We want a cordless hammer drill for people who do up their own flats and for fitters who need a light second machine. They drive screws most of the day, drill wood and metal, and now and then put a plug hole in brick. Today they carry two tools for that. Plan on 300,000 a year at a middle price: it has to feel solid, but it isn't a premium tool.

It runs on a removable 12 V class lithium pack. With the pack in and no bit fitted it should stay within 230 mm long, 215 mm high and 60 mm wide, and weigh under 1.4 kg. For screws I want no more than 500 rpm unloaded and a burst of at least 10 N m; for drilling, at least 1,500 rpm. Small screws mustn't be torn out, so the user sets a torque at which it lets go, from 1 N m or less up to 2.5 N m or more, and can switch that off to drill. In brick it should give at least 20,000 blows a minute. It must take round shanks from 2 to 13 mm, changed without a key, with one hand on the grip and one on the chuck. Service wants to swap in any standard chuck, so the spindle thread is 1/2-20 UNF.

People lean on it, so count on 300 N along the bit. They'll also stall it, and bits will snag at full speed; neither may burn it out or strip it. It has to run in reverse, and it mustn't start by accident in a bag. It works indoors in the dry, but in brick dust. Put some light on the work, as half of it happens inside cupboards.

**Design reasoning**

**What sets the size**

Two numbers pull against each other: 500 rpm with a 10 N m burst, and 230 mm of length that has to hold motor, gears, torque limiter, hammer and a 13 mm chuck. The chuck alone takes about 67 mm with its jaws closed. The loads are 300 N along the bit and whatever a snagged bit does. When the output stops dead, the rotor's momentum winds up the gear train; I estimate a peak of some 40 N m, to be tested, and size the drive for that rather than for motor torque.

A common brushed motor of 36 mm diameter is about 57 mm long. The brushless one I choose is 32 mm long. As the drill comes out at 208 mm, the brushed motor, with the same fan behind it, would make it 233 mm, so it loses. The brushless motor runs at 24,300 rpm unloaded on 10.8 V.

**Three cells in the hand**

Three 18650 cells in series give 10.8 V. Laid flat under the grip they need 3 × 18.4 = 55 mm of width before any walls, and add some 22 mm to the height, which puts both at their limits. In a row inside the grip they are 55 mm deep, too much to hold. In a triangle they measure about 37 by 34 mm, so they go up the grip. The price is a thick lower grip, about 47 mm wide. The pack's cap has a latch pad on each side, and three spring contacts meet three blades at the top: plus, minus and a sense line that can stop the drill.

**Getting from 24,300 to 450**

I need about 54:1. Two planetary stages would need 7.3:1 each. With a 50-tooth ring of module 0.6 that means an 8-tooth sun, whose root diameter is 3.3 mm, thinner than the 5 mm motor shaft. With an 18-tooth sun the ring grows to 114 teeth and 68 mm, wider than the whole drill may be. So there are three stages of 18, 16 and 50 teeth, 3.78:1 each: 24,300 / 53.9 = 451 rpm. Locking the second stage into a block leaves 14.3:1 and 1,703 rpm.

The second ring gear does the locking. Forward, its dogs stand 1.9 mm deep in the case; 4 mm back, it overlaps the teeth of the first carrier by 1.9 mm. It leaves one 0.2 mm before it meets the other, so the two can't fight. A spring-wire fork joins it to the slider on top and flexes if teeth meet end on.

Gears and carriers are pressed and sintered steel, hardened. At this volume the press tools pay, and teeth come out of the die finished. This asks for few levels and rounded tooth roots, here R0.24. At 40 N m the last ring takes 40 × 50/68 = 29 N m, or about 490 N at each of four planets. I estimate 725 MPa at the roots, still to be tested and set against the powder's strength.

**Letting go at a set torque**

An electronic limit would need no parts, but the rotor's momentum would still reach the screw after the current stops. I let the last ring gear turn instead. Six 4 mm balls stand between 55-degree ramps on its face, and one spring loads them through pins, more balls and a washer. The spring gives about 7.2 N/mm. Across the collar's 18 clicks it presses with 17 to 58 N as the balls ride up; at a friction of 0.1 each newton is worth 0.055 N m at the spindle, so the clutch slips at 0.9 to 3.2 N m.

To drill, a ring behind the collar turns a steel plate by 15 degrees. Its balls move away and solid steel blocks the pins. At 40 N m the ramps then push forward with up to 29,400 / 18.5 / tan 55° = 1,110 N, through mode ring and collar to the front cap. Three M2 screws share that at 370 N each, about 180 MPa, but the collar pushes 8 mm outside them: preload and the bending of the cap's 1.5 mm zinc web must be worked out. The collar's shoulder must be a whole ring to carry the thrust, so its thread ends blind.

**Blows without a piston**

An air piston hits harder, but needs a cylinder and a crank drive, and I have 22 mm of length left. Two face ratchets with fifteen teeth fit round the spindle. They lift it 0.5 mm, at 15 × 1,703 = 25,500 blows a minute. A thrust sleeve behind the front bearing normally takes the push on three arms, which meet the mode plate and keep the ratchets apart. In hammer mode the arms sink into notches. In the other modes 300 N puts 100 N on each arm.

**Holding the bit**

Three jaws slide in bores slanted at 15 degrees, driven by a nut inside the knurled sleeve. They grip from 1.5 to 13.2 mm. One-handed tightening needs the spindle to hold still, so four rollers wedge between a cam on the spindle and a fixed ring whenever the chuck, not the motor, does the turning. The chuck screws on to 13 mm of 1/2-20 UNF thread, and a left-hand M5 screw keeps it on in reverse.

**Shells, trigger and current**

The housing is two halves of PA6-GF30 with a TPE second shot for grip, closed by six screws. One round and one slotted socket locate the halves; the other four have play for uneven shrinkage. The front case takes bearings, ratchet and clutch thrust, so it is die-cast A380 with machined seats. Mode ring, collar, trigger and rear case are moulded nylon. The collar's two-start thread is turned afterwards, because the mould doesn't unscrew. The chuck sleeve is zinc, cast with its knurl. Spindle, chuck body, jaws and nut are 42CrMo4, hardened.

I buy the motor, trigger switch, bearings, balls, rollers, pins, cells and screws. The shuttle above the trigger selects direction, and in its middle position a lug blocks the trigger. The control board limits current to 66 A at first, falling to 25 A. At 66 A the motor gives about 0.28 N m; × 53.9 × 0.8 for losses, that is 12 N m.

**Putting it together**

The front case is filled from the front with fixed ratchet, spring, mode parts, spindle, clutch spring, collar and cap. From behind come pins, balls, spindle lock and third stage, then the rear case, the other two stages and the motor. Shift wire, slider and chuck follow. This unit, with switch, board, light and terminals, lies in the left half; the right half closes over it. The pack is built apart and slides in last.

**Against the brief**

- Size: met, 208 × 191 × 54 mm with the jaws closed, against 230 × 215 × 60.
- Mass: met by calculation, about 1.2 kg with pack, against 1.4.
- Speeds: drilling met, 1,703 rpm unloaded at 10.8 V against 1,500. For screws 451 rpm, but freshly charged the pack gives 12.6 V and some 526 rpm, over the 500, so the board must hold the motor to 24,300 rpm; to be tested.
- 10 N m burst: 12 N m calculated, to be tested, and only with the clutch locked, as it slips at 3.2 N m at most. At a stall it lasts about 0.2 s; the long-run figure is nearer 4.4 to 5 N m, and how long motor and cells bear that is to be tested.
- Torque setting: 0.9 to 3.2 N m calculated, to be tested. Both ends move with friction; with very slippery grease the top would fall below 2.5, and at 0.12 the bottom would pass 1: the clutch spring must get shorter and stiffer.
- Blows: 25,500 a minute in high gear at the unloaded speed; to be tested in brick, where the drill must hold 1,333 rpm to give 20,000.
- Shanks: met, 1.5 to 13.2 mm against 2 to 13, without a key. The spindle lock is to be tested by hand at 20 N m.
- Spindle thread: met, 13 mm of 1/2-20 UNF.
- 300 N push: missed outside hammer mode. It all passes the 6801 front bearing, which may take along its axis a quarter of its static rating of about 1 kN, 250 N; it needs a thrust bearing.
- Snagged bits: to be tested, tooth roots first.
- Stall: the board cuts the motor off until the trigger is released; to be tested, above all at part trigger. Its parts and program aren't in the model yet.
- Reverse: met, by the switch; a left-hand screw holds the chuck.
- No accidental start: missed unless the user remembers to centre the shuttle. Open until the trigger gets a lock-off that sets itself, or the buyer says the shuttle will do.
- Dust: to be tested. Nothing is sealed; close joints keep the grease in, and the fan draws site air past the tails of board and motor, so the bearings need seals and the board a coating.
- Light: an LED and lens sit under the nose; brightness to be tested.
- Price: not costed. Turning every collar is the operation I would look at first.

One more open point: the chuck's scroll locks by friction alone, without pawls, so I want to see it hold through long hammering; if it doesn't, the nut needs a ratchet.

design.py (build123d, millimetres) builds the pieces and their assembly, and ends with product, the parts list, where each made piece names the folder of its shop programs. Part 1 of 2:

FILE: design.py
"""Compact 12 V cordless hammer drill: two-speed planetary gearbox, clutch, hammer ratchets, keyless chuck, three-cell pack."""
from functools import cache
from math import acos, ceil, cos, pi, radians, sin, tan

from build123d import *

# x runs along the spindle from the back of the housing; a name that ends in _X is a station on it.
AXIS_Z = 161

# Gearbox: three stages of 3.78:1 give 450 and 1,700 rpm from 24,300. Low gear stalls at 12 N m;
# on a hard joint the rotor's momentum brings the peak to some 40 N m, for which the drive is sized
MODULE, SUN, PLANET, RING, PLANETS, BACKLASH, ROOT_R = 0.6, 18, 16, 50, 4, 0.1, 0.24
STAGE = 1 + RING / SUN
ORBIT = MODULE * (SUN + PLANET) / 2
ORBITS = range(0, 360, 360 // PLANETS)
PIN_D, PIN_SEAT, PLANET_BORE, FLOAT = 4, 3.99, 4.05, 0.2
MOTOR_X, MOTOR_D, MOTOR_L, MOTOR_PCD, SHAFT_D, SHAFT_FLAT, FAN_X = 59, 36, 32, 25, 5, 2, 17
PLATE_T, WASHER_T, WASHER_BORE = 3, 0.5, 13
STAGE_X, FACE, DISC, DISC_D, RIM = (62.7, 71.6, 82.2), (5, 5, 6.5), (3.5, 4.5, 4.5), (28, 28.6, 28.6), 2.4
CARRIER_X = [x + face + FLOAT for x, face in zip(STAGE_X, FACE)]
RING_X, RING_L = (62.5, 72.4, 82), (5.3, 6, 9)
REAR_BORE, REAR_D, KEY_W, DOGS, DOG_X, DOG_L = 38.4, 42, 4, 8, 76.5, 2.5
SHIFT, SHIFT_RING_D, GROOVE_D, GROOVE_AT, GROOVE_W = 4, 35.2, 33, 1, 1.5
WIRE_D, WIRE_R, WIRE_TOP, WIRE_X = 1.2, 21.9, 24.9, RING_X[1] + GROOVE_AT + GROOVE_W / 2
# feed, bend and radius from one tip of the shift wire to the other
WIRE_PATH = [(3.6, 94, 1.5), (0, 56, WIRE_R), (10.9, 60, 3), (10.9, 56, WIRE_R), (0, 94, 1.5), (3.6, 0, 0)]
TIE_R, TIE_ANGLES, TIE_D = 24.4, (155, 205), 2.5

# Front case, spindle lock and hammer
CASE_X, CASE_D, CASE_BORE, FLOOR_X, JOURNAL_X, JOURNAL_D, FACE_X = 80.5, 47, 41.3, 92.8, 103.8, 44.6, 107
EAR, EAR_D, EAR_X, EAR_T = 19.6, 7.4, (CASE_X, 96.5), (8, 4.5)
SNOUT_D, SNOUT_BORE, SNOUT_X, SLOT_W, SLOT_ANGLES, CAP_R = 29, 21.04, 136.2, 3.3, (0, 120, 240), 12.4
LOCK_X, LOCK_T, LOCK_RING_L, LOCK_BORE, CAM_FLATS, ROLLER_D, LOCK_PLAY = 93.6, 5, 7.5, 23, 14.8, 4, 9
REAR_BEARING, REAR_BEARING_X, FRONT_BEARING = (10, 12.9, 19, 5), 100.1, (12, 14.9, 21, 5)  # 6800 and 6801
SPINDLE_X, FLATS, SHOULDER_X, FLANGE_D, THREAD_D, THREAD_PITCH, THREAD_L = 90.1, 7, 116.3, 16, 12.7, 1.27, 15  # 1/2-20 UNF
RATCHET_X, RATCHET_D, RATCHET_TEETH, LIFT, HAMMER_GAP, RATCHET_L, RATCHET_SEAT, RATCHET_BORE = 105.3, 17.6, 15, 0.5, 0.7, 5, 10.5, 10.47
SPRING_X, SLEEVE_X, ARM_X, ARM_R, CLIP_GROOVE_D, CLIP_GROOVE_W = 108, 121, 110.3, 16.5, 11.5, 1.1
FRONT_BEARING_X = SNOUT_X - FRONT_BEARING[3]

# Mode ring and clutch, which slips at 0.9 to 3.2 N m
MODE_X, MODE_L, MODE_D, MODE_STEP, MODE_PLATE_T, MODE_KEYS = 104, 9.8, 49, 15, 3, (0, 120, 240)
BALL_D, BALL_R, BALL_ANGLES, RAMP, RAMP_SLANT = 4, 18.5, range(30, 360, 60), 1.6, 55
COLLAR_X, COLLAR_L, COLLAR_BORE, COLLAR_RIBS, COLLAR_WAIST, RECESS_X, RECESS_D = 114, 26, 40, 9, 7, 134.2, 42.2
SETTINGS, SETTING, CLICK, LEAD, COLLAR_GROOVE, COLLAR_ROOT, GROOVE_TURNS = 18, 4, 20, 6, 2, 42, 3.2
COLLAR_TURN = (-CLICK * (SETTING - 1), CLICK * (SETTINGS - SETTING))
CLUTCH_X, CLUTCH_WASHER_T, ADJUSTER_X, ADJUSTER_T = 112, 1, 130.9, 1.5
GROOVE_X, CAP_L = ADJUSTER_X + ADJUSTER_T / 2 - 3 * LEAD, 5.2
LEAF_T, LEAF_W, LEAF_L, LEAF_H, NOTCH = 0.2, 3, 12, 2.3, 0.4
LEAF_PATH = [(5.9, -40, 1.1), (5.9, 0, 0)]
SPINDLE_SPRING = dict(wire=1.2, outer=20.6, active_coils=3, free_length=26, fitted_length=SLEEVE_X - SPRING_X)
CLUTCH_SPRING = dict(wire=2.7, outer=39.4, active_coils=1.5, free_length=21.5, fitted_length=ADJUSTER_X - CLUTCH_X)

# Chuck for shanks of 1.5 to 13 mm
CHUCK_X, CHUCK_D, CHUCK_BORE, CHUCK_END_X, HUB_D, NECK_D, SEAT_X = 141, 41, 13.4, 196.5, 18, 21.4, 164.5
GRIP_MIN, GRIP_MAX, JAW_D, JAW_BORE, JAW_SLANT, JAW_ANGLES = 1.5, 13.2, 6.2, 6.4, 15, (30, 150, 270)
APEX_X, JAW_TAIL_X, JAW_TIP_X, SCROLL, SCROLL_GAP, SCROLL_DEPTH = 206.8, 168.5, 208, 2, 1.2, 0.9
RACE_X, NUT_X, NUT_L, NUT_D, SHELL_X, SHELL_BORE, NOSE_X, NOSE_BORE = 166.3, 168.8, 6.2, 36, 143.5, 38, 175.2, 32
SHELL_END, SHELL_SEAT, KNURL_X, KNURL_BANDS, DIAMOND = 180.5, NUT_D - 0.06, 147, 12, (2.2, 4, 0.25)  # width, length, height
JAW_SLOPE = tan(radians(JAW_SLANT))
JAW_STROKE = (GRIP_MAX - GRIP_MIN) / 2 / JAW_SLOPE

WALL, SKIN, TREAD, TREAD_PITCH = 2.5, 0.9, 0.3, (3, 6)
# a row: the two ends of a section, its half width, where along it that lies, and how full it is
BARREL = [(1, -11, 1, 13, 11, 0.46, 2.6), (3.5, -21, 3.5, 19, 17, 0.52, 2.6), (8, -28.5, 8, 22, 22, 0.56, 2.6), (17, -32, 17, 22.4, 25.5, 0.58, 2.6),
          (30, -35, 30, 22.2, 26, 0.6, 2.6), (45, -37, 45, 22.6, 26, 0.61, 2.6), (62, -36, 62, 24.8, 26.2, 0.58, 2.4), (80, -31, 80, 25.3, 26.3, 0.54, 2.2),
          (100, -26.5, 100, 25.3, 26.2, 0.51, 2.1)]
HANDLE = [(28, -12, 117, -12, 19.3, 0.5, 2.4), (28, -24, 119.5, -23, 19.3, 0.5, 2.4), (30, -33.5, 121, -29, 19.3, 0.48, 2.4), (36, -37.3, 120.5, -35, 19.2, 0.45, 2.3),
          (43, -40.3, 119, -40.5, 19, 0.43, 2.3), (47.5, -45, 109, -48, 18.2, 0.46, 2.4), (49.2, -52, 102, -58, 18, 0.48, 2.5), (47, -59.5, 98.5, -68, 18.8, 0.46, 2.4),
          (43, -66, 91, -72.5, 20.9, 0.45, 2.4), (39, -72.4, 87.3, -80.5, 22.9, 0.43, 2.4), (34, -83.5, 84.2, -93.5, 23.4, 0.43, 2.4),
          (29.8, -100, 80.2, -110.5, 23.4, 0.43, 2.4), (26.2, -117.5, 75.8, -128, 23.4, 0.43, 2.4), (22.6, -135, 71.4, -145.5, 23.4, 0.43, 2.4)]
SCREWS, SCREW_SEAT, PILOT, PILOT_L = [(50.5, 22.4), (10, 16), (10, -16), (52.5, -35.5), (84, -70), (35.5, -96.7)], 5, 2.4, 9.5
SPIGOT_D, LOCATOR, SLOTTED, SLIP_PLAY, FREE_PLAY = 4.4, SCREWS[3], SCREWS[5], 0.2, 0.7
RIDGE_TOP, RIDGE_HALF, PANEL_Y, CLIP_X, CLIP_Y = 27.6, 12.6, 26.8, 9, 24
PANEL = [(15.5, -14.5), (72, -16), (81, 15), (15.5, 14.5)]
LABEL, LABEL_T = [(23.5, -10), (69, -12), (76, 11), (23.5, 11)], 0.2
EXHAUSTS = [[(18.3, low), (21.7, low), (21.7, high), (18.3, high)] for low, high in ((-9, -4), (-2.7, 3.7), (5, 10))]
LOW_VENTS = [[(23.5, -28.7), (30, -29.4), (31, -27), (22.5, -26.2)], [(12.6, -27.5), (15.4, -28.5), (13.6, -22.5), (10.6, -22.3)]]
FRAMES = [[(22.4, -29.7), (30.8, -30.5), (32.2, -26.1), (20.6, -25)], [(12, -33), (20.5, -34), (16.6, -27), (14.6, -21.2), (9, -21.1)]]
NOSE_CUT = [(CASE_X, 35), (CASE_X, 14.2), (94.7, 14.2), (87.5, -12.2), (EAR_X[1], -12.2), (EAR_X[1], -23.7), (101.5, -23.7), (103, -19), (130, -19), (130, 35)]
GUARD = [(130, -43), (117, -40.2), (114, -38.5), (94.3, -39), (94.3, -58), (98.5, -65.3), (130, -65.3)]
BARE = [(16.5, 35), (17, 15), (15.2, 14), (15.4, -16.7), (43.7, -20.8), (44, -23), (64, -26), (87.7, -50.7), (88.8, -60), (91.8, -66.5), (99, -74), (130, -74), (130, 35)]
SMOOTH = [(34, -28), (64, -31.5), (71, -37.5), (67.5, -55.5), (56, -62), (50.5, -75.5), (46, -94.5), (49, -98.5), (60.5, -73), (74, -68), (82, -56.5), (85, -56.5), (89, -69)]
TREAD_ZONE = [(55, -30.5), *SMOOTH[1:], (90, -80), (76, -135), (66, -135), (64, -119.5), (29, -99.5), (35, -70), (47, -52), (42, -39), (50, -37)]

# Controls and electrics
SHUTTLE, SHUTTLE_HALF, REVERSE, POST_X = [(74.5, -26.5), (74.7, -29.5), (77.7, -33.5), (89, -33.5), (90.3, -26.5)], 22, 3.5, 80
TRIGGER_X, TRIGGER_HALF, TRIGGER_STROKE, PLUNGER_Z = 92, 8, 7, -50
SWITCH = (60, -58, 83, -38, 8)  # back, bottom, front, top, half width
BOARD = (26, -25, 71, -23.4, 14)
TRIGGER = [(68, back, front, z, TRIGGER_HALF, 0.47, 3.6, 0) for back, front, z in
           ((-38.5, 115.8, -39.3), (-40.5, 115.4, -41), (-42.6, 112.4, -42.8), (-46.3, 109.1, -46.3), (-51, 108, -51), (-58.6, 108.9, -58.6), (-63, 107.7, -62.8), (-65.5, 104, -64.7))]
LENS_X, LENS_Z = 111.5, -32.4
CHIN_X = 120.6  # a small flat at the tip of the chin takes the gate
RAIL_Z, ROOF_Z, SLIDER_HALF, THUMB_X, WINDOW_X, DETENT_X = 21.1, 25, 10.2, 77, (68, 79), 66.3

# Pack, in its own frame: x forward, z up the grip from the middle of its base
RAKE, PACK_AT = 12, (43.9, -156.5)
FOOT, BAND = [(-30, 49), (7.6, 35.4), (14.7, 21.5), (30, 19)], [(-30, 52.2), (11.2, 38), (17, 25), (30, 22.8)]
CAP = [(-22.6, 0, 22.9, 0, 22.2), (-24.5, 20, 24, 20, 22.7), (-24.8, 50, 24.8, 50, 22.9)]
PAD_RIBS, SLITS = [((-5, 28), (8, 25.3)), ((-5, 19.5), (11.5, 16))], [((-10.2, 46), (-11, 20)), ((15, 23), (17.2, 11.5))]
CELL_D, CELL_L, CELLS = 18.4, 65, [(-5.9, -9.25), (-5.9, 9.25), (10.1, 0)]  # 18650
PACK_FLOOR, LINK_T, INSULATOR_T, PCB_T, STEM_TOP, STEM_R = 2, 0.2, 0.25, 1.6, 77.2, 11
PACK_BOARD_Z = PACK_FLOOR + CELL_L + 2 * LINK_T + INSULATOR_T
FLANK, PAD_IN, PAD_OUT, CLAW_X, CLAW_Z = 30, 16.7, 19.3, (8.5, 13.5), 39  # the latch pads face 30 degrees forward
LATCH_EDGE, LATCH_ROOT, LATCH_BEND = -2, 12, 2.5
BLADES, BLADE_W, BLADE_T, BLOCK_Z = [(-5, -9), (-5, 9), (10, 0)], 6.3, 0.8, 77.5  # plus, minus and sense on 6.3 x 0.8 tabs
CONTACT_T, CONTACT_W = 0.3, 6
CONTACT_PATH = [(1, -45, 0.75), (3.9, 100, 0.75), (1, 100, 0.75), (3.9, -45, 0.75), (1, 0, 0)]

ADD, CUT, KEEP = Mode.ADD, Mode.SUBTRACT, Mode.INTERSECT
BASE = (Align.CENTER, Align.CENTER, Align.MIN)
SIDE = Plane.XZ.location
PACK_SIDE, FACING = Pos(*PACK_AT) * Rot(0, 0, -RAKE), Rot(0, 0, FLANK - 90)


def polar(r, angle, z=0):
    return Vector(r * cos(radians(angle)), r * sin(radians(angle)), z)


def outline(points, r=0):
    """A face through the points, its corners rounded by r (one radius, or one for each corner)."""
    face = Face(Wire.make_polygon(points))
    for point, radius in zip(points, r if isinstance(r, tuple) else [r] * len(points)):
        if radius:
            face = face.fillet_2d(radius, [face.vertices().sort_by_distance(point)[0]])
    return face


def oblong(x0, y0, x1, y1, r=0):
    return outline([(x0, y0), (x1, y0), (x1, y1), (x0, y1)], r)


def slot(a, b, width):
    with BuildSketch() as s:
        SlotCenterPoint((Vector(a) + Vector(b)) / 2, b, width)
    return s.face()


def prism(face, start, end, draft=0, mode=ADD):
    """Extrudes a face from one height to another; with draft it narrows on the way."""
    way = Vector(0, 0, end - start)
    solid = Solid.extrude(Pos(0, 0, start) * face, way)
    if draft:
        walls = [f for f in solid.faces() if abs(f.normal_at().Z) < 0.5]
        solid = solid.draft(walls, Plane((0, 0, start), z_dir=way), draft)
    add(solid, mode=mode)


def turned(*profile, r=0, mode=ADD):
    """Revolves a profile of (radius, z) about z."""
    return revolve(SIDE * outline(profile, r), Axis.Z, mode=mode)


def tube(bore, outside, start, end, mode=ADD):
    return turned((bore / 2, start), (outside / 2, start), (outside / 2, end), (bore / 2, end), mode=mode)


def around(angles, r=0, z=0):
    return Locations(*[Rot(0, 0, a) * Pos(r, 0, z) for a in angles])


def sector(inner, outer, start, end):
    arcs = [Edge.make_three_point_arc(*(polar(r, a) for a in (start, (start + end) / 2, end))) for r in (inner, outer)]
    return Face(Wire([*arcs, *(Edge.make_line(polar(inner, a), polar(outer, a)) for a in (start, end))]))


@cache
def gear(teeth, inner=False):
    """Involute teeth, 20 degrees, with rounded roots; inner gives the opening of a ring gear."""
    pitch, step = MODULE * teeth / 2, 360 / teeth
    base, tip = pitch * cos(radians(20)), pitch + MODULE * (1.25 if inner else 1)
    root = pitch - MODULE * (0.75 if inner else 1.25)
    involute = lambda r: tan(a := acos(min(base / r, 1))) - a
    half = lambda r: step / 4 + ((BACKLASH if inner else -BACKLASH) / 4 / pitch + involute(pitch) - involute(r)) * 180 / pi
    edges, foot = [], max(root, base)
    for at in (step * (k + (teeth == RING) / 2) for k in range(teeth)):
        for way in (-1, 1):
            edges.append(Edge.make_three_point_arc(*(polar(r, at + way * half(r)) for r in (foot, pitch, tip))))
            if root < base:
                edges.append(Edge.make_line(*(polar(r, at + way * half(r)) for r in (root, base))))
        edges.append(Edge.make_line(polar(tip, at - half(tip)), polar(tip, at + half(tip))))
        edges.append(Edge.make_line(polar(root, at + half(root)), polar(root, at + step - half(root))))
    face = Face(Wire(edges))
    return face.fillet_2d(ROOT_R, face.vertices().group_by(SortBy.DISTANCE)[-1 if inner else 0])


def bent(path, heading=0):
    """The centre line of a wire or strip from its feeds, bends and radii; its middle lies at the origin, with that heading."""
    at, edges, heading = Vector(), [], heading - sum(bend for _, bend, _ in path) / 2
    for feed, bend, r in path:
        if feed:
            edges.append(Edge.make_line(at, at := at + polar(feed, heading)))
        if bend:
            side = 90 if bend > 0 else -90
            centre = at + polar(r, heading + side)
            edges.append(Edge.make_three_point_arc(*(centre + polar(r, heading - side + bend * f) for f in (0, 0.5, 1))))
            at, heading = edges[-1] @ 1, heading + bend
    line = Wire(edges)
    return line.translate(-(line @ 0.5))


def swept(line, section):
    """Sweeps a section, whose x lies along z, along a bent line."""
    return sweep(Plane(line @ 0, x_dir=(0, 0, 1), z_dir=line % 0) * section, line)


def helical_groove(inner, outer, start, width, lead, turns, slope=0):
    """One solid a turn of a right-hand groove that starts on +x; its radii fall by slope along z."""
    def section(turn):
        fall, z = slope * lead * turn, start + lead * turn
        return Wire.make_polygon([polar(r - fall, 360 * turn, z + w) for r, w in ((inner, -width / 2), (outer, -width / 2), (outer, width / 2), (inner, width / 2))])
    return [Solid.make_loft([section(k + min(turns - k, 1) * i / 24) for i in range(25)]) for k in range(ceil(turns))]


def notches(r, angles, start, end):
    """Cuts the V notches for a detent leaf into a bore."""
    for angle in angles:
        prism(Rot(0, 0, angle) * outline([(r + NOTCH, 0), (r - 0.5, 2.5), (r - 0.5, -2.5)]), start, end, mode=CUT)


# Housing: x forward, y up, z out from the parting plane

def even(rows, count):
    """Rows at even steps on smooth curves through the given ones."""
    steps = [max(abs(v - u) for u, v in zip(a, b)) ** 0.7 for a, b in zip(rows, rows[1:])]
    rates = [[(v - u) / h for u, v in zip(a, b)] for a, b, h in zip(rows, rows[1:], steps)]
    slopes = [rates[0], *([2 * p * q / (p + q) if p * q > 0 else 0 for p, q in zip(a, b)] for a, b in zip(rates, rates[1:])), rates[-1]]
    for i in range(count):
        s, k = i * sum(steps) / (count - 1), 0
        while k < len(steps) - 1 and s > steps[k]:
            s, k = s - steps[k], k + 1
        t, h = s / steps[k], steps[k]
        yield [(1 + 2 * t) * (1 - t) ** 2 * a + t * (1 - t) ** 2 * h * p + t * t * (3 - 2 * t) * b + t * t * (t - 1) * h * q
               for a, b, p, q in zip(rows[k], rows[k + 1], slopes[k], slopes[k + 1])]


def section_points(ax, ay, bx, by, half, belly, n, sunk=1.5, count=24):
    """A full, egg-shaped section from a to b. Its middle lies under the parting plane, which gives the draft."""
    for angle in (2 * pi * k / count - pi / 2 for k in range(count)):
        r = (abs(cos(angle)) ** n + abs(sin(angle)) ** n) ** (-1 / n)
        p, z = r * cos(angle), (half + sunk) * r * sin(angle) - sunk
        t = belly + p / 2 + (0.5 - belly) * p * p
        yield Vector(ax + (bx - ax) * t + 0.015 * sunk * z, ay + (by - ay) * t, z)


def ring_of(points):
    return Wire([Edge.make_spline(list(points), periodic=True, parameters=list(range(len(points) + 1)))])


def skin(rows, count, inset):
    """The smooth solid through the rows, or the one that lies inset inside it."""
    grid, rings = [list(section_points(*row)) for row in even(rows, count)], []
    for i, row in enumerate(grid):
        square = (row[6] - row[18]).cross(row[12] - row[0]).normalized()
        ahead = [b - a for a, b in zip(grid[max(i - 1, 0)], grid[min(i + 1, count - 1)])]
        square *= 1 if square.dot(ahead[0]) > 0 else -1
        inward = [(row[j - 23] - row[j - 1]).cross(ahead[j]).normalized() for j in range(24)]
        inward = [v * (-1 if inward[12].Z > 0 else 1) for v in inward]
        if i in (0, count - 1):  # the ends stay flat
            inward = [v + square * ((i == 0) - v.dot(square)) for v in inward]
        rings.append(ring_of([point + v * inset for point, v in zip(row, inward)]))
    return Solid.make_loft(rings)


@cache
def form(inset):
    """Barrel and handle as one half body."""
    with BuildPart() as p:
        add([skin(BARREL, 20, inset), skin(HANDLE, 27, inset)])
        split(bisect_by=Plane.XY)
    return p.part


def grown(face, by):
    return Face(face.outer_wire().offset_2d(by, Kind.INTERSECTION))


def in_pack(points):
    return [tuple((PACK_SIDE * Pos(*point)).position)[:2] for point in points]


def flank(distance, x):
    """The point at x of a line that faces as the right latch pad does, at that distance from the pack's middle."""
    return x, (x * sin(radians(FLANK)) - distance) / cos(radians(FLANK))


def barrel(d, start, end, mode=CUT):
    with Locations(Pos(start, 0, 0) * Rot(0, 90, 0)):
        Cylinder(d / 2, end - start, align=BASE, mode=mode)


def crown(half, top):
    """The section of the ridge on top of housing and front case."""
    with BuildSketch() as s:
        with BuildLine():
            sides = Polyline((top - 1.9, half), (16, half), (16, -half), (top - 1.9, -half))
            ThreePointArc(sides @ 1, (top, 0), sides @ 0)
        make_face()
        fillet(s.vertices().group_by(Axis.X)[-1], 1.5)
    return s.face()


def shuttle_section():
    return outline(SHUTTLE, (0, 1.5, 1.5, 1.5, 0))


def guard():
    return outline(GUARD, (0, 0, 3, 11, 8, 2, 0))


def below_foot(line):
    return outline(in_pack([*line, (30, -5), (-30, -5)]), (0, 2, 2, 0, 0, 0))


@cache
def room():
    """The hollow of a housing half, without its ribs."""
    with BuildPart() as p:
        add(form(WALL))
        notch = lambda x: [(x + 1.1, ROOF_Z), (x, ROOF_Z + NOTCH), (x - 1.1, ROOF_Z)]
        prism(outline([(55, 15), (90, 15), (90, ROOF_Z), *notch(DETENT_X), *notch(DETENT_X - SHIFT), (55, ROOF_Z)]), 0, SLIDER_HALF + 0.2, 0.5)
        prism(oblong(54, RAIL_Z - 1.5, WIRE_X - SHIFT - 1.5, RAIL_Z), 14, 8.5, 0.6, CUT)  # the slider's rail takes the push of its detent
        prism(grown(outline(PANEL, 2), -4.5), 18, PANEL_Y - WALL - 0.2, 15)
        prism(grown(guard(), WALL - 0.3), 25, 0, 0.6, CUT)
    return p.part

@cache
def ribs():
    # ribs and cradles, left standing in the hollow
    across = lambda x, low, high, top: prism(oblong(x - 0.8, low, x + 0.8, high), 26, top, 0.55)
    with BuildPart() as p:
        for x in (MOTOR_X - MOTOR_L + 5, MOTOR_X - 0.9, MOTOR_X + 6.5):
            across(x, -17, 16.5, 6)
        for y in (-11, 0, 11):  # gussets take the thrust of the locked clutch
            prism(oblong(MOTOR_X - 10, y - 0.8, MOTOR_X - 0.9, y + 0.8), 26, 6, 0.55)
        barrel(MOTOR_D + 0.2, 20, MOTOR_X + 1)
        barrel(REAR_D, MOTOR_X + 1, CASE_X)
        with BuildPart():  # shroud: the fan draws through its eye, from the vents before it, and blows out of those behind it
            prism(outline([(24, 26), (24, -20), (15.5, -34), (17.3, -34), (25.5, -20.5), (25.5, 26)]), 26, 0, 0.55)
            barrel(26, 20, 30)
        with BuildPart():  # guides for the pack, with a lead-in
            for x in (-14, CELLS[0][0], 18.5):
                prism(PACK_SIDE * oblong(x - 0.8, 44, x + 0.8, STEM_TOP - 2), 26, 3, 0.55)
            stem = [Pos(0, 0, z) * round_cells(STEM_R + more).outer_wire() for z, more in ((43, 2.5), (50, -0.2), (STEM_TOP, -0.45))]
            add(PACK_SIDE * Rot(-90, 0, 0) * Solid.make_loft(stem, True), mode=CUT)
        for (x0, y0, x1, y1, half), places in ((BOARD, (38, 63)), (SWITCH, (64, 72))):
            with BuildPart():
                for x in places:
                    across(x, y0 - 3, y1 + 3, half - 3)
                prism(oblong(x0 - 3, (y0 + y1) / 2 - 0.8, x1 + 1.7, (y0 + y1) / 2 + 0.8), 26, half - 3, 0.55)
                prism(oblong(x0 - 0.12, y0 - 0.12, x1 + 0.12, y1 + 0.12), 0, half + 0.1, 0.5, CUT)
        prism(grown(shuttle_section(), 1.6), 26, SHUTTLE_HALF / 2, 0.55)  # guides and stops the shuttle
        prism(oblong(LENS_X - 1.5, LENS_Z - 5, LENS_X + 3, LENS_Z + 5), 14, 5, 0.55)
        with BuildPart():  # seat of the terminal block
            for x in (-9, 12):
                prism(PACK_SIDE * oblong(x - 0.8, BLOCK_Z + 1, x + 0.8, BLOCK_Z + 7), 26, 6, 0.55)
            prism(PACK_SIDE * oblong(-17.5, BLOCK_Z + 1.2, 21.5, BLOCK_Z + 2.8), 26, 6, 0.55)
            prism(PACK_SIDE * oblong(-14.2, BLOCK_Z - 1, 18.2, BLOCK_Z + 4.15), 0, 13.1, 0.5, CUT)
            prism(PACK_SIDE * oblong(-6, BLOCK_Z + 0.1, 8, BLOCK_Z + 1.35), 26, 11.5)
        barrel(CASE_D + 0.6, CASE_X - 3.3, 130)
    return p.part


@cache
def openings():
    """Room for the front case, the rings, the trigger, the slider and the lens."""
    with BuildPart() as p:
        barrel(CASE_D + 0.4, CASE_X - 0.1, JOURNAL_X, ADD)
        barrel(MODE_D + 1, JOURNAL_X - 0.3, 130, ADD)
        prism(outline([(88, -65.3), (116.6, -65.3), (116.6, -38.7), (97.5, -38.7), (97.5, -34.2), (88, -34.2)]), 0, TRIGGER_HALF + 0.3, 0.5)
        prism(oblong(WINDOW_X[0], 20, WINDOW_X[1], 30), 0, 5.7, 0.5)
        prism(oblong(LENS_X - 0.15, LENS_Z - 2.7, 125, LENS_Z + 2.7), 0, 10.1, 0.5)
        prism(oblong(LENS_X - 0.15, LENS_Z - 3.7, LENS_X + 1.7, LENS_Z + 3.7), 0, 8.2, 0.5)
    return p.part


@cache
def plain_half():
    """What the two halves share, with their grips."""
    with BuildPart() as p:
        add(form(0))
        with BuildPart():
            loft([Plane.YZ.offset(x) * crown(RIDGE_HALF, top) for x, top in ((41.5, 21), (46, RIDGE_TOP), (CASE_X + 5, RIDGE_TOP))], ruled=True)
            split(bisect_by=Plane.XY)
        loft([Pos(0, 0, z) * grown(outline(PANEL, 4), by) for z, by in ((18, 2), (PANEL_Y, -2.2))], ruled=True)
        prism(oblong(CLIP_X - 3.3, -5, CLIP_X + 3.3, 5, 1), 15, CLIP_Y, 2)
        for way in (-1, 1):  # bumpers
            loft([Pos(0, 0, z) * oblong(x, way * 11.5 - 3, x + 6, way * 11.5 + 3, 2) for x, z in ((0, 0), (0.8, 10), (4.3, 16.5))], ruled=True)
        for way, start, end in ((1, 66, EAR_X[0]), (-1, 72, EAR_X[1])):  # bosses for the screws of the front case
            at = lambda x, size, centre: Plane.YZ.offset(x) * oblong(way * centre - size, 9, way * centre + size, centre + size, (0, 0, size - 0.3, size - 0.3))
            loft([at(start, 2, EAR - 3.5), at(start + 6, EAR_D / 2, EAR), at(end + 1, EAR_D / 2, EAR)], ruled=True)
        with BuildPart():  # lip round the trigger
            prism(grown(guard(), 2.2), 0, 25)
            add(skin(HANDLE, 27, -0.7), mode=KEEP)
        add(room() - ribs(), mode=CUT)
        with Locations((CLIP_X, 0, CLIP_Y - 7)):
            Cone(3.6, 3.7, 5, align=BASE)
        with Locations((CLIP_X, 0, CLIP_Y - 5)):  # seat of the M3 insert for a belt clip
            Cylinder(2, 5, align=BASE, mode=CUT)
        with BuildPart():  # ledge for the pack's claw
            ledge = outline([flank(PAD_OUT, CLAW_X[0] - 1), flank(PAD_OUT, CLAW_X[1] + 1.5), (CLAW_X[1] + 1.5, -26), (CLAW_X[0] - 1, -26)])
            extrude(PACK_SIDE * Rot(-90, 0, 0) * Pos(0, 0, CLAW_Z - 2.5) * ledge, 2.5, dir=polar(1, 90 - RAKE))
            add(form(WALL / 2), mode=KEEP)
        prism(outline(NOSE_CUT, (0, 0, 1.2, 1, 0, 0, 0, 0, 0, 0)), 0, 30, mode=CUT)
        prism(guard(), 0, 30, 0.6, CUT)
        prism(oblong(CHIN_X, LENS_Z, 125, LENS_Z + 10), 0, 5, mode=CUT)
        prism(below_foot(FOOT), 0, 30, mode=CUT)
        add(openings(), mode=CUT)
        prism(grown(shuttle_section(), 0.2), 0, 30, mode=CUT)
        for vent in EXHAUSTS + LOW_VENTS:
            prism(outline(vent, 0.4), 30, 0, 0.6, CUT)
        prism(grown(outline(LABEL, 0.5), 0.3), PANEL_Y - LABEL_T, 30, mode=CUT)
        for x, y in zip(EAR_X, (EAR, -EAR)):
            with Locations(Pos(x, y, EAR) * Rot(0, -90, 0)):
                Cone(PILOT / 2 + 0.05, PILOT / 2 - 0.05, PILOT_L, align=BASE, mode=CUT)
    return p.part


def socket(at):
    """One round socket and one slot set the halves to each other; the rest leave room for uneven shrinkage."""
    if at == SLOTTED:
        way = (Vector(at) - Vector(LOCATOR)).normalized() * FREE_PLAY / 2
        return slot(Vector(at) - way, Vector(at) + way, SPIGOT_D + SLIP_PLAY)
    return Pos(at) * Face(Wire.make_circle((SPIGOT_D + (SLIP_PLAY if at == LOCATOR else FREE_PLAY)) / 2))


@cache
def covered_half(right):
    """A half with its screw bosses: the screws go in from the right."""
    with BuildPart() as p:
        add(plain_half())
        with BuildPart():
            r, (x, y) = 3.9 if right else 3, SCREWS[1]
            with Locations(*SCREWS):
                Cone(r, r + 0.25, 25, align=BASE)
            prism(oblong(x - r + 0.3, y, x + r - 0.3, y + 8), 20, 0, 0.6)
            with BuildPart(mode=KEEP):
                add(form(WALL / 2))
                prism(oblong(45, 17, 56, RIDGE_TOP - 2), 0, RIDGE_HALF - 1.5)
        if right:
            extrude([socket(at) for at in SCREWS], 1.2, dir=(0, 0, 1), mode=CUT)
        with Locations(*SCREWS):
            if right:
                Cone(1.8, 1.75, SCREW_SEAT, align=BASE, mode=CUT)
                with Locations((0, 0, SCREW_SEAT)):
                    Cone(2.9, 3.15, 25, align=BASE, mode=CUT)
            else:
                with Locations((0, 0, -1)):  # spigots locate the halves
                    Cylinder(SPIGOT_D / 2, 1, align=BASE)
                    Cone(PILOT / 2 + 0.05, PILOT / 2 - 0.05, PILOT_L + 0.5, align=BASE, mode=CUT)
    return p.part


@cache
def rubber_zone():
    """Where the second shot lies: outside the substrate and off the bare places."""
    with BuildPart() as p:
        prism(oblong(-5, -150, 110, 30), 0, 28)
        add(form(SKIN), mode=CUT)
        for bare in (outline(BARE), below_foot(BAND), oblong(CLIP_X - 4, -7.2, CLIP_X + 3.8, 7.2, 0.6), *(outline(frame, 0.6) for frame in FRAMES)):
            prism(bare, -1, 29, 0.6, CUT)
    return p.part


def rims():
    """The housing shows through the grip round the screws."""
    return [Pos(x, y) * Solid.make_cone(4.2, 3.8, 28) for x, y in SCREWS[1:]]


@cache
def tread():
    """Raised diamonds, and the groove round the smooth part of the grip."""
    zone, handle, pads = grown(outline(TREAD_ZONE), -1.4), skin(HANDLE, 27, 0), []
    wide, high = TREAD_PITCH
    for row in range(40):
        for column in range(-14, 14):
            at = (PACK_SIDE * Pos(wide * (column + row % 2 / 2), 21 + high * row / 2)).position
            if zone.is_inside(at) and all((at - Vector(screw)).length > 6.5 for screw in SCREWS):
                hits = handle.find_intersection_points(Axis((at.X, at.Y, 40), (0, 0, -1)))
                if hits and hits[0][1].Z > 0.5:
                    point, normal = hits[0]
                    corners = [polar(r / 2, 90 * k - RAKE) for k, r in enumerate(TREAD_PITCH * 2)]
                    diamond = lambda size, up: Wire.make_polygon([point + c * size + Vector(0, 0, (up - c.dot(normal) * size) / normal.Z) for c in corners])
                    pads.append(Solid.make_loft([diamond(0.9, -0.45), diamond(0.7, TREAD)], True))
    with BuildPart() as groove:
        prism(Face(Wire.make_polygon(SMOOTH, close=False).offset_2d(0.3)), 3, 28)
        add(form(TREAD), mode=CUT)
    return pads, groove.part


def treaded(part):
    pads, groove = tread()
    return (part - groove).fuse(*pads)


@cache
def plain_grip():
    return treaded(plain_half() & rubber_zone())


def handed(part, right):
    return part if right else part.mirror(Plane.XY)


def make_housing(right):
    # the left half mirrors the right
    return handed(covered_half(right) - (rubber_zone() - rims() if right else rubber_zone()), right)


def make_grip(right):
    return handed(plain_grip() - rims() if right else plain_grip(), right)


# Motor and gearbox: z runs forward along the spindle and x points up

def shaft_section(more=0):
    with BuildSketch() as s:
        Circle((SHAFT_D + more) / 2)
        with Locations((SHAFT_FLAT + more / 2 + 1, 0)):
            Rectangle(2, SHAFT_D, mode=CUT)
    return s.face()


def make_motor():
    with BuildPart() as p:
        turned((2.55, -MOTOR_L), (17, -MOTOR_L), (MOTOR_D / 2, 1 - MOTOR_L), (MOTOR_D / 2, 0), (6.4, 0), (6.4, 2), (2.55, 2))
        with around((0, 180), MOTOR_PCD / 2, -5):
            Cylinder(1.5, 5, align=BASE, mode=CUT)
    return p.part


def make_rotor():
    with BuildPart() as p:
        prism(shaft_section(), FAN_X - MOTOR_X, STAGE_X[0] + FACE[0] - MOTOR_X)
        tube(0, SHAFT_D, -MOTOR_L - 2, STAGE_X[0] - MOTOR_X)
    return p.part


def make_fan():
    with BuildPart() as p:
        turned((0, 0), (17.5, 0), (17.5, 1.2), (4.1, 1.2), (4, 8), (0, 8))
        for k in range(12):
            prism(Rot(0, 0, 30 * k) * oblong(9, -0.55, 17.2, 0.55), 1.2, 6.5, 0.6)
        prism(shaft_section(-0.05), 0, 8, mode=CUT)
    return p.part


def make_pinion():
    with BuildPart() as p:
        prism(gear(SUN), 0, FACE[0])
        prism(shaft_section(0.05), 0, FACE[0], mode=CUT)
    return p.part


def keyed_disc():
    """The outline of what is keyed in the two slots of the rear case."""
    with BuildSketch() as s:
        Circle(REAR_BORE / 2 - 0.1)
        RectangleRounded(KEY_W, REAR_D - 0.4, 0.5)
    return s.face()


def make_motor_plate():
    with BuildPart() as p:
        prism(keyed_disc(), 0, PLATE_T)
        tube(0, WASHER_BORE, 0, PLATE_T, CUT)
        with around((0, 180), MOTOR_PCD / 2, PLATE_T):
            CounterSinkHole(1.7, 3.46, counter_sink_angle=90)
    return p.part


def make_wear_washer():
    with BuildPart() as p:
        tube(WASHER_BORE, REAR_BORE - 0.3, 0, WASHER_T)
    return p.part


def make_rear_case():
    end, face = RING_X[2] - MOTOR_X, CASE_X - MOTOR_X
    bore, out = REAR_BORE / 2, REAR_D / 2
    with BuildPart() as p:
        turned((bore + 0.2, 0), (out - 0.3, 0), (out, face), (CASE_BORE / 2 - 0.08, face), (CASE_BORE / 2 - 0.08, end), (bore - 0.07, end))
        for k in range(DOGS):
            prism(Rot(0, 0, 360 / DOGS * k) * sector(SHIFT_RING_D / 2 + 0.15, bore + 0.5, 14, 31), end - WASHER_T, DOG_X - MOTOR_X, 0.6)
        for angle in TIE_ANGLES:
            prism(Rot(0, 0, angle) * outline([(20, -4), (TIE_R + 2.6, -2.6), (TIE_R + 2.6, 2.6), (20, 4)], (0, 2, 2, 0)), face, face - 3, 1)
        with around(TIE_ANGLES, TIE_R, face - 3):
            Cylinder(TIE_D / 2 + 0.1, 3, align=BASE, mode=CUT)
        prism(oblong(-KEY_W / 2 - 0.17, -25, KEY_W / 2 + 0.17, 25), 0, RING_X[0] + RING_L[0] - MOTOR_X, 0.6, CUT)
        prism(oblong(-0.85, -25, 0.85, 25), 0, WIRE_X + 0.9 - MOTOR_X, 0.6, CUT)
    return p.part


def make_first_ring():
    with BuildPart() as p:
        prism(keyed_disc(), 0, RING_L[0])
        prism(gear(RING, True), 0, RING_L[0], mode=CUT)
    return p.part


def make_shift_ring(machined=True):
    """Forward, its dogs lock it to the case for low gear; back, it turns with the first carrier for high gear. It leaves one before it meets the other."""
    with BuildPart() as p:
        tube(0, SHIFT_RING_D, 0, RING_L[1])
        for k in range(DOGS):
            prism(Rot(0, 0, 360 / DOGS * k) * sector(17, REAR_BORE / 2 - 0.15, -7.8, 7.8), (RING_L[1] - DOG_L) * machined, RING_L[1])
        if machined:
            tube(GROOVE_D, REAR_D, GROOVE_AT, GROOVE_AT + GROOVE_W, CUT)
        prism(gear(RING, True), 0, RING_L[1], mode=CUT)
    return p.part


def make_clutch_ring():
    """The last ring gear: its ramps lift the balls against the clutch spring when the set torque is reached."""
    top = 2.7 - RAMP / tan(radians(RAMP_SLANT))
    ramp = outline([(-2.7, 0), (2.7, 0), (top, RAMP), (-top, RAMP)])
    with BuildPart() as p:
        tube(0, CASE_BORE - 0.2, 0, RING_L[2])
        with BuildPart(mode=ADD):
            for angle in BALL_ANGLES:
                extrude(Rot(0, 0, angle + 14.5) * Pos(15, 0, RING_L[2]) * Plane.YZ.location * ramp, 7)
            tube(33.4, CASE_BORE - 0.2, RING_L[2], RING_L[2] + RAMP, KEEP)
        prism(gear(RING, True), 0, RING_L[2], mode=CUT)
    return p.part


def make_planet(face, bore=PLANET_BORE):
    """Soaked in oil, its porous bore is the bearing; the gearbox is packed with grease."""
    with BuildPart() as p:
        prism(gear(PLANET), 0, face)
        tube(0, bore, 0, face, CUT)
    return p.part


def make_carrier(stage, hole=PIN_SEAT):
    """The first carrier has teeth on its rim for high gear; the first two carry the next sun."""
    with BuildPart() as p:
        tube(0, DISC_D[stage], 0, DISC[stage])
        if stage == 0:
            prism(gear(RING), 0, RIM)
        if stage < 2:
            prism(gear(SUN), DISC[stage], STAGE_X[stage + 1] + FACE[stage + 1] - CARRIER_X[stage])
            tube(0, 4.5, 0, 15, CUT)
        else:
            for k in range(PLANETS):  # lugs that keep the lock rollers free under power
                prism(Rot(0, 0, 90 * k) * sector(9.3, LOCK_BORE / 2 - 0.2, 21.5, 68.5), DISC[2], DISC[2] + LOCK_T - 0.2)
            for way in (-1, 1):  # the spindle's flats, with the play that lets the rollers wedge
                prism(Rot(0, 0, way * LOCK_PLAY) * flatted(0.1), 0, DISC[2], mode=CUT)
        with PolarLocations(ORBIT, PLANETS):
            Cylinder(hole / 2, DISC[stage], align=BASE, mode=CUT)
    return p.part


def make_shift_wire():
    with BuildPart() as p:
        swept(bent(WIRE_PATH, 90), Face(Wire.make_circle(WIRE_D / 2)))
    return p.part


# Spindle lock and hammer

def flatted(more=0):
    with BuildSketch() as s:
        Circle((REAR_BEARING[0] + more) / 2)
        Rectangle(FLATS + more, 20, mode=KEEP)
    return s.face()


def make_lock_ring(bore=LOCK_BORE):
    with BuildPart() as p:
        with BuildSketch():
            Circle(BALL_R)
            Circle(bore / 2, mode=CUT)
            with around(BALL_ANGLES, BALL_R):
                Circle(3.55, mode=CUT)
        extrude(amount=LOCK_RING_L)
    return p.part


def make_lock_cam(flats=CAM_FLATS):
    """Turned by the spindle, its flats wedge the rollers, so that one hand tightens the chuck."""
    with BuildPart() as p:
        with BuildSketch():
            Circle(9)
            Rectangle(flats, flats, mode=KEEP)
            add(flatted(0.1), mode=CUT)
        extrude(amount=LOCK_T)
    return p.part

def make_spindle():
    at = lambda x: x - SPINDLE_X
    rear, front, thread, end = REAR_BEARING[0] / 2 - 0.015, FRONT_BEARING[0] / 2 + 0.005, THREAD_D / 2, at(CHUCK_X + THREAD_L)
    with BuildPart() as p:
        turned((0, 0), (rear - 0.5, 0), (rear, 0.5), (rear, at(SHOULDER_X) - 5.5), (RATCHET_SEAT / 2, at(SHOULDER_X) - 4.5), (RATCHET_SEAT / 2, at(SHOULDER_X)),
               (front, at(SHOULDER_X)), (front, at(SNOUT_X)), (7.3, at(SNOUT_X)), (7.3, at(SNOUT_X) + 1),
               (FLANGE_D / 2, at(SNOUT_X) + 1.7), (FLANGE_D / 2, at(CHUCK_X)), (5.4, at(CHUCK_X)), (5.4, at(CHUCK_X) + 2), (thread, at(CHUCK_X) + 2),
               (thread, end - 1), (thread - 1, end), (2.5, end), (2.5, end - 13), (2.1, end - 13), (2.1, end - 16), (0, end - 17.2))
        with around((0, 180), FLATS / 2 + 2):
            Box(4, 12, at(REAR_BEARING_X), align=BASE, mode=CUT)
        tube(CLIP_GROOVE_D, FLANGE_D, at(FRONT_BEARING_X) - CLIP_GROOVE_W, at(FRONT_BEARING_X), CUT)  # for the snap ring, SW 12
    return p.part


def ratchet_teeth(z):
    """Saw teeth on a face at z. Turning clockwise, the spindle climbs a long ramp, crosses a land and drops."""
    shape = ((-16, 0), (4, 0), (1.5, LIFT), (-1.5, LIFT))
    with BuildPart() as p:
        with PolarLocations(0, RATCHET_TEETH):
            add(Solid.make_loft([Wire.make_polygon([(r, r * tan(radians(a + 6)), z + h) for a, h in shape]) for r in (5, 9.5)], True))
        tube(12, RATCHET_D, z, z + LIFT, KEEP)
    return p.part


def make_fixed_ratchet():
    """Keyed in the slots of the snout; the spindle spring keeps it on its seat."""
    face = SHOULDER_X - RATCHET_L - 2 * LIFT - HAMMER_GAP - RATCHET_X
    with BuildPart() as p:
        with BuildSketch():
            Circle(SNOUT_BORE / 2 - 0.08)
            with around(SLOT_ANGLES, 11.5):
                RectangleRounded(5, SLOT_W - 0.15, 0.5)
        extrude(amount=SPRING_X - RATCHET_X)
        tube(0, RATCHET_D, 0, face)
        tube(0, RATCHET_SEAT + 0.5, 0, face, CUT)
        add(ratchet_teeth(face))
    return p.part


def make_moving_ratchet(bore=RATCHET_BORE):
    with BuildPart() as p:
        tube(bore, RATCHET_D, 0, RATCHET_L)
        turned((0, 0), (RATCHET_SEAT / 2 + 0.5, 0), (RATCHET_SEAT / 2 + 0.2, 0.5), (0, 0.5), mode=CUT)  # clears the shoulder's radius
        add(ratchet_teeth(RATCHET_L))
    return p.part


def make_snap_ring():
    with BuildPart() as p:
        prism(sector(CLIP_GROOVE_D / 2, CLIP_GROOVE_D / 2 + 1.3, 10, 350), 0, 1)
    return p.part


def make_thrust_sleeve():
    """Bears on the front bearing; its arms rest on the mode plate and keep the ratchets apart."""
    out = SNOUT_BORE / 2 - 0.08
    with BuildPart() as p:
        with BuildSketch():
            with around(SLOT_ANGLES, ARM_R - 4):
                RectangleRounded(8, SLOT_W - 0.2, 0.5)
            Circle(out, mode=CUT)
        extrude(amount=SLEEVE_X - ARM_X + 4)
        tube(FRONT_BEARING[1] + 0.5, 2 * out, SLEEVE_X - ARM_X, FRONT_BEARING_X - ARM_X)
    return p.part


def make_spring(spring):
    with BuildPart() as p:
        tube(spring["outer"] - 2 * spring["wire"], spring["outer"], 0, spring["fitted_length"])
    return p.part


def make_front_case(machined=True):
    at = lambda x: x - CASE_X
    out, bore, snout, stock = CASE_D / 2, CASE_BORE / 2, SNOUT_D / 2, 0 if machined else 0.4
    with BuildPart() as p:
        turned((0, 0), (out, 0), (out - 0.3, at(JOURNAL_X)), (JOURNAL_D / 2, at(JOURNAL_X)), (JOURNAL_D / 2 - 0.08, at(FACE_X)),
               (snout, at(FACE_X)), (snout - 0.35, at(SNOUT_X)), (0, at(SNOUT_X)))
        loft([Pos(0, 0, z) * crown(half, top) for z, half, top in ((0, RIDGE_HALF, RIDGE_TOP), (15.5, 9, RIDGE_TOP - 0.5), (19, 7.5, 23.8))], ruled=True)
        for way in (-1, 1):
            ear = outline([(15, way * 10), (EAR + EAR_D / 2, way * 10), (EAR + EAR_D / 2, way * (EAR + EAR_D / 2)), (15, way * (EAR + EAR_D / 2))], (0, 0, 3.5, 2))
            prism(ear, 0, EAR_T[0], 1.5)
            ear = outline([(-12.4, way * 14), (-12.4, way * (EAR + EAR_D / 2)), (-EAR - EAR_D / 2, way * (EAR + EAR_D / 2)), (-EAR - EAR_D / 2, way * 15.5), (-16, way * 13)], (0, 1, 3.5, 2, 0))
            prism(ear, at(EAR_X[1]), at(EAR_X[1]) + EAR_T[1], 1.5)
        with around(TIE_ANGLES, TIE_R):
            Cone(2.9, 2.65, 8, align=BASE)
        with BuildPart(mode=CUT):
            turned((0, 0), (bore - stock / 2, 0), (bore - stock, at(FLOOR_X)), (bore - 0.4, at(FLOOR_X)), (bore - 0.9, at(JOURNAL_X) - 2.5),
                   (LOCK_BORE / 2 - 0.15, at(JOURNAL_X) - 2.5), (LOCK_BORE / 2 - 0.45, at(LOCK_X + LOCK_T + 0.1)), (0, at(LOCK_X + LOCK_T + 0.1)))
            with around(BALL_ANGLES, BALL_R, at(FLOOR_X)):
                Cone(3.2, 3.5, JOURNAL_X - FLOOR_X, align=BASE, mode=CUT)
        seat, front = REAR_BEARING[2] / 2 - 0.005 - stock, SNOUT_BORE / 2 - stock
        turned((0, at(LOCK_X)), (7.5, at(LOCK_X)), (7.5, at(REAR_BEARING_X)), (seat, at(REAR_BEARING_X)), (seat + stock / 2, at(RATCHET_X)),
               (front - stock, at(RATCHET_X)), (front + stock / 2, at(SNOUT_X)), (0, at(SNOUT_X)), mode=CUT)
        for angle in SLOT_ANGLES:
            prism(Rot(0, 0, angle) * oblong(8, -SLOT_W / 2 - 0.3, 15, SLOT_W / 2 + 0.3), at(SNOUT_X), at(RATCHET_X), 0.55, CUT)
        prism(oblong(JOURNAL_D / 2 + 0.15 + NOTCH - LEAF_H, -LEAF_L / 2 - 0.2, 25, LEAF_L / 2 + 0.2).rotate(Axis.Z, 60), at(FACE_X), at(JOURNAL_X), mode=CUT)
        prism(sector(21, 25, -MODE_STEP - 4, MODE_STEP + 4), at(FACE_X), at(JOURNAL_X), mode=CUT)  # stops the mode ring
        for x, up, t in zip(EAR_X, (1, -1), EAR_T):
            with Locations(*[(up * EAR, way * EAR, at(x)) for way in (-1, 1)]):
                Cone(1.6, 1.6 + t * 0.035, t, align=BASE, mode=CUT)
        if machined:
            with around(BALL_ANGLES, BALL_R, at(FLOOR_X)):
                Cylinder(BALL_D / 2 + 0.05, FACE_X - FLOOR_X, align=BASE, mode=CUT)
            with around(TIE_ANGLES, TIE_R):
                Cylinder(TIE_D / 2, 8, align=BASE, mode=CUT)
            with around([a + 60 for a in SLOT_ANGLES], CAP_R, at(SNOUT_X) - 8):
                Cylinder(1, 8, align=BASE, mode=CUT)
                Cylinder(0.8, 4, mode=CUT)
    return p.part


# Mode ring and clutch

def make_detent_leaf():
    with BuildPart() as p:
        swept(bent(LEAF_PATH), oblong(-LEAF_W / 2, -LEAF_T / 2, LEAF_W / 2, LEAF_T / 2))
    return p.part


def make_mode_plate():
    """To drive screws its balls stand over the clutch pins; turned either way, it blocks the pins."""
    with BuildPart() as p:
        with BuildSketch():
            Circle(JOURNAL_D / 2)
            Circle(SNOUT_D / 2 + 0.1, mode=CUT)
            with around(BALL_ANGLES, BALL_R):
                Circle(BALL_D / 2 + 0.08, mode=CUT)
            with around([a - MODE_STEP for a in SLOT_ANGLES], ARM_R - 1.6):  # the thrust arms sink in here to hammer
                RectangleRounded(4, SLOT_W + 0.5, 0.5, mode=CUT)
            for angle in MODE_KEYS:
                add(sector(21, 25, angle - 4.3, angle + 4.3), mode=CUT)
        extrude(amount=MODE_PLATE_T)
    return p.part


def make_mode_ring():
    bore, step, out = JOURNAL_D / 2 + 0.15, FACE_X + MODE_PLATE_T + 0.2 - MODE_X, MODE_D / 2
    with BuildPart() as p:
        turned((bore + 0.04, 0), (out, 0), (out - 0.15, MODE_L), (21.9, MODE_L), (21.9, MODE_L + 2), (20.75, MODE_L + 2), (20.7, step), (bore - 0.03, step))
        for angle in (88, 268):  # thumb pads
            prism(sector(out - 1, out + 0.8, angle - 32, angle + 22), 0, MODE_L - 1, 3)
        notches(bore, [60 + k * MODE_STEP for k in (-1, 0, 1)], 0, FACE_X - MODE_X + 0.1)
        for angle in MODE_KEYS:
            prism(sector(21.2, bore + 0.5, angle - 4, angle + 4), step, FACE_X + 0.1 - MODE_X if angle else 0)
    return p.part


def make_clutch_washer():
    with BuildPart() as p:
        tube(2 * ARM_R + 0.6, 41, 0, CLUTCH_WASHER_T)
    return p.part


def make_adjusting_plate():
    with BuildPart() as p:
        with BuildSketch():
            Circle(COLLAR_BORE / 2 - 0.2)
            RectangleRounded(COLLAR_ROOT - 0.4, 5, 0.8)
            Circle(SNOUT_D / 2 + 0.1, mode=CUT)
            with around(SLOT_ANGLES, 14):
                RectangleRounded(5, SLOT_W + 0.1, 0.8)
        extrude(amount=ADJUSTER_T)
    return p.part


def make_collar(threaded=True):
    """Its thread ends short of the shoulder, which bears on the front cap when the clutch is locked."""
    step, bore, recess = RECESS_X - COLLAR_X, COLLAR_BORE / 2, RECESS_D / 2
    with BuildPart() as p:
        turned((22.05, 0), (23.8, 0), (23.9, COLLAR_WAIST), (23.6, 16), (23.1, COLLAR_L - 1.5), (22.8, COLLAR_L), (22, COLLAR_L), (22, step + 3.3), (recess, step + 3.3), (recess, step),
               (bore, step), (bore + 0.17, 2), (22.05, 2))
        rib = ((COLLAR_WAIST - 0.8, 23.8, 9.5), (COLLAR_WAIST, 24.7, 10), (20, 24.4, 9.5), (COLLAR_L - 1.6, 23.05, 9.2))  # z, radius, half angle
        with around(range(90, 450, 360 // COLLAR_RIBS)):
            add(Solid.make_loft([Pos(0, 0, z) * sector(22.5, r, -half, half).wire() for z, r, half in rib], True))
        notches(recess, range(0, 360, CLICK), step, step + 3.3)
        prism(sector(recess, 22.3, 185 - COLLAR_TURN[0], 195 - COLLAR_TURN[0]), step + 3.3, COLLAR_L - 0.4)  # stop
        if threaded:  # two starts; turned, since the mould can't unscrew its core
            for turn in helical_groove(bore - 0.5, COLLAR_ROOT / 2, GROOVE_X - COLLAR_X, COLLAR_GROOVE, LEAD, GROOVE_TURNS):
                with around((0, 180)):
                    add(turn, mode=CUT)
    return p.part


def make_front_cap():
    step, out = SNOUT_X - RECESS_X - 0.1, RECESS_D / 2 - 0.12
    with BuildPart() as p:
        turned((SNOUT_D / 2 - 0.15, 0), (out, 0), (out, 3.3), (out - 0.1, CAP_L), (18.7, CAP_L), (18.5, step + 1.5), (9.5, step + 1.5), (9.5, step), (SNOUT_D / 2 - 0.25, step))
        prism(sector(20, 21.8, 175, 185), 3.3, CAP_L)  # stop for the collar
        prism(oblong(RECESS_D / 2 + NOTCH - LEAF_H, -LEAF_L / 2 - 0.2, 25, LEAF_L / 2 + 0.2), 0, LEAF_W + 0.1, mode=CUT)
        with around([a + 60 for a in SLOT_ANGLES], CAP_R, step):
            Cylinder(1.15, 1.5, align=BASE, mode=CUT)
    return p.part


# Chuck

def jaw_back(x):
    """How far the back of a jaw lies from the axis at a station."""
    return (APEX_X - x) * JAW_SLOPE + JAW_D / 2 / cos(radians(JAW_SLANT))


def jaw_line(origin_x):
    return Pos(0, 0, APEX_X - origin_x) * Rot(0, 180 - JAW_SLANT, 0)


CHUCK_BODY = [(HUB_D / 2, CHUCK_X), (HUB_D / 2, 159.5), (NUT_D / 2, 161.9), (NUT_D / 2, RACE_X), (NECK_D / 2, RACE_X), (NECK_D / 2, 193.2),
              (9.5, 193.2), (9.5, CHUCK_END_X - 1.5), (8, CHUCK_END_X)]


def make_chuck_body():
    tapped, drilled = CHUCK_X + THREAD_L + 2, CHUCK_X + THREAD_L + 4.5
    with BuildPart() as p:
        inside = [(CHUCK_BORE / 2, CHUCK_END_X), (CHUCK_BORE / 2, SEAT_X), (2.75, SEAT_X), (2.75, drilled), (5.75, drilled), (5.75, tapped), (THREAD_D / 2, tapped), (THREAD_D / 2, CHUCK_X)]
        turned(*[(r, x - CHUCK_X) for r, x in CHUCK_BODY + inside])
        with around(JAW_ANGLES), Locations(jaw_line(CHUCK_X)):
            Cylinder(JAW_BORE / 2, 52, align=BASE, mode=CUT)
    return p.part


def make_jaw(angle):
    """The three jaws differ by a third of the scroll's pitch. Fully open, the end of their teeth stops the nut."""
    length, back = JAW_TIP_X - JAW_TAIL_X, jaw_back(JAW_TAIL_X) - 0.6
    with BuildPart() as p:
        with Locations(jaw_line(JAW_TAIL_X)):
            Cylinder(JAW_D / 2, 100)
        faces = outline([(GRIP_MIN / 2, -1.25), (GRIP_MIN / 2, 1.25), (GRIP_MIN / 2 + 3, 6.45), (back, 6.45), (back, -6.45), (GRIP_MIN / 2 + 3, -6.45)])
        prism(faces, 0, length, mode=KEEP)
        chamfer(p.faces().sort_by(Axis.Z)[-1].edges().sort_by(SortBy.LENGTH)[-1], 0.5)
        first = NUT_X + SCROLL * (angle / 360 - 1.5)
        for x in (first + SCROLL * k for k in range(16)):
            if JAW_TAIL_X < x < NUT_X + NUT_L + JAW_STROKE:
                root = jaw_back(x) - SCROLL_DEPTH - 0.4
                prism(oblong(root, -4, 20, 4), max(x - SCROLL_GAP / 2 - JAW_TAIL_X, 0) if x > JAW_TAIL_X + 1.1 else 0, x + SCROLL_GAP / 2 - JAW_TAIL_X, mode=CUT)
    return p.part


def make_chuck_nut():
    # the scroll locks itself, and has no ratchet
    with BuildPart() as p:
        turned((jaw_back(NUT_X) - SCROLL_DEPTH, 0), (NUT_D / 2, 0), (NUT_D / 2, NUT_L - 0.5), (NUT_D / 2 - 0.5, NUT_L), (jaw_back(NUT_X + NUT_L) - SCROLL_DEPTH, NUT_L))
        root = jaw_back(NUT_X - SCROLL) + 0.25
        for turn in helical_groove(root - 2, root, -SCROLL, SCROLL_GAP, SCROLL, 5, JAW_SLOPE):
            add(turn, mode=CUT)
    return p.part
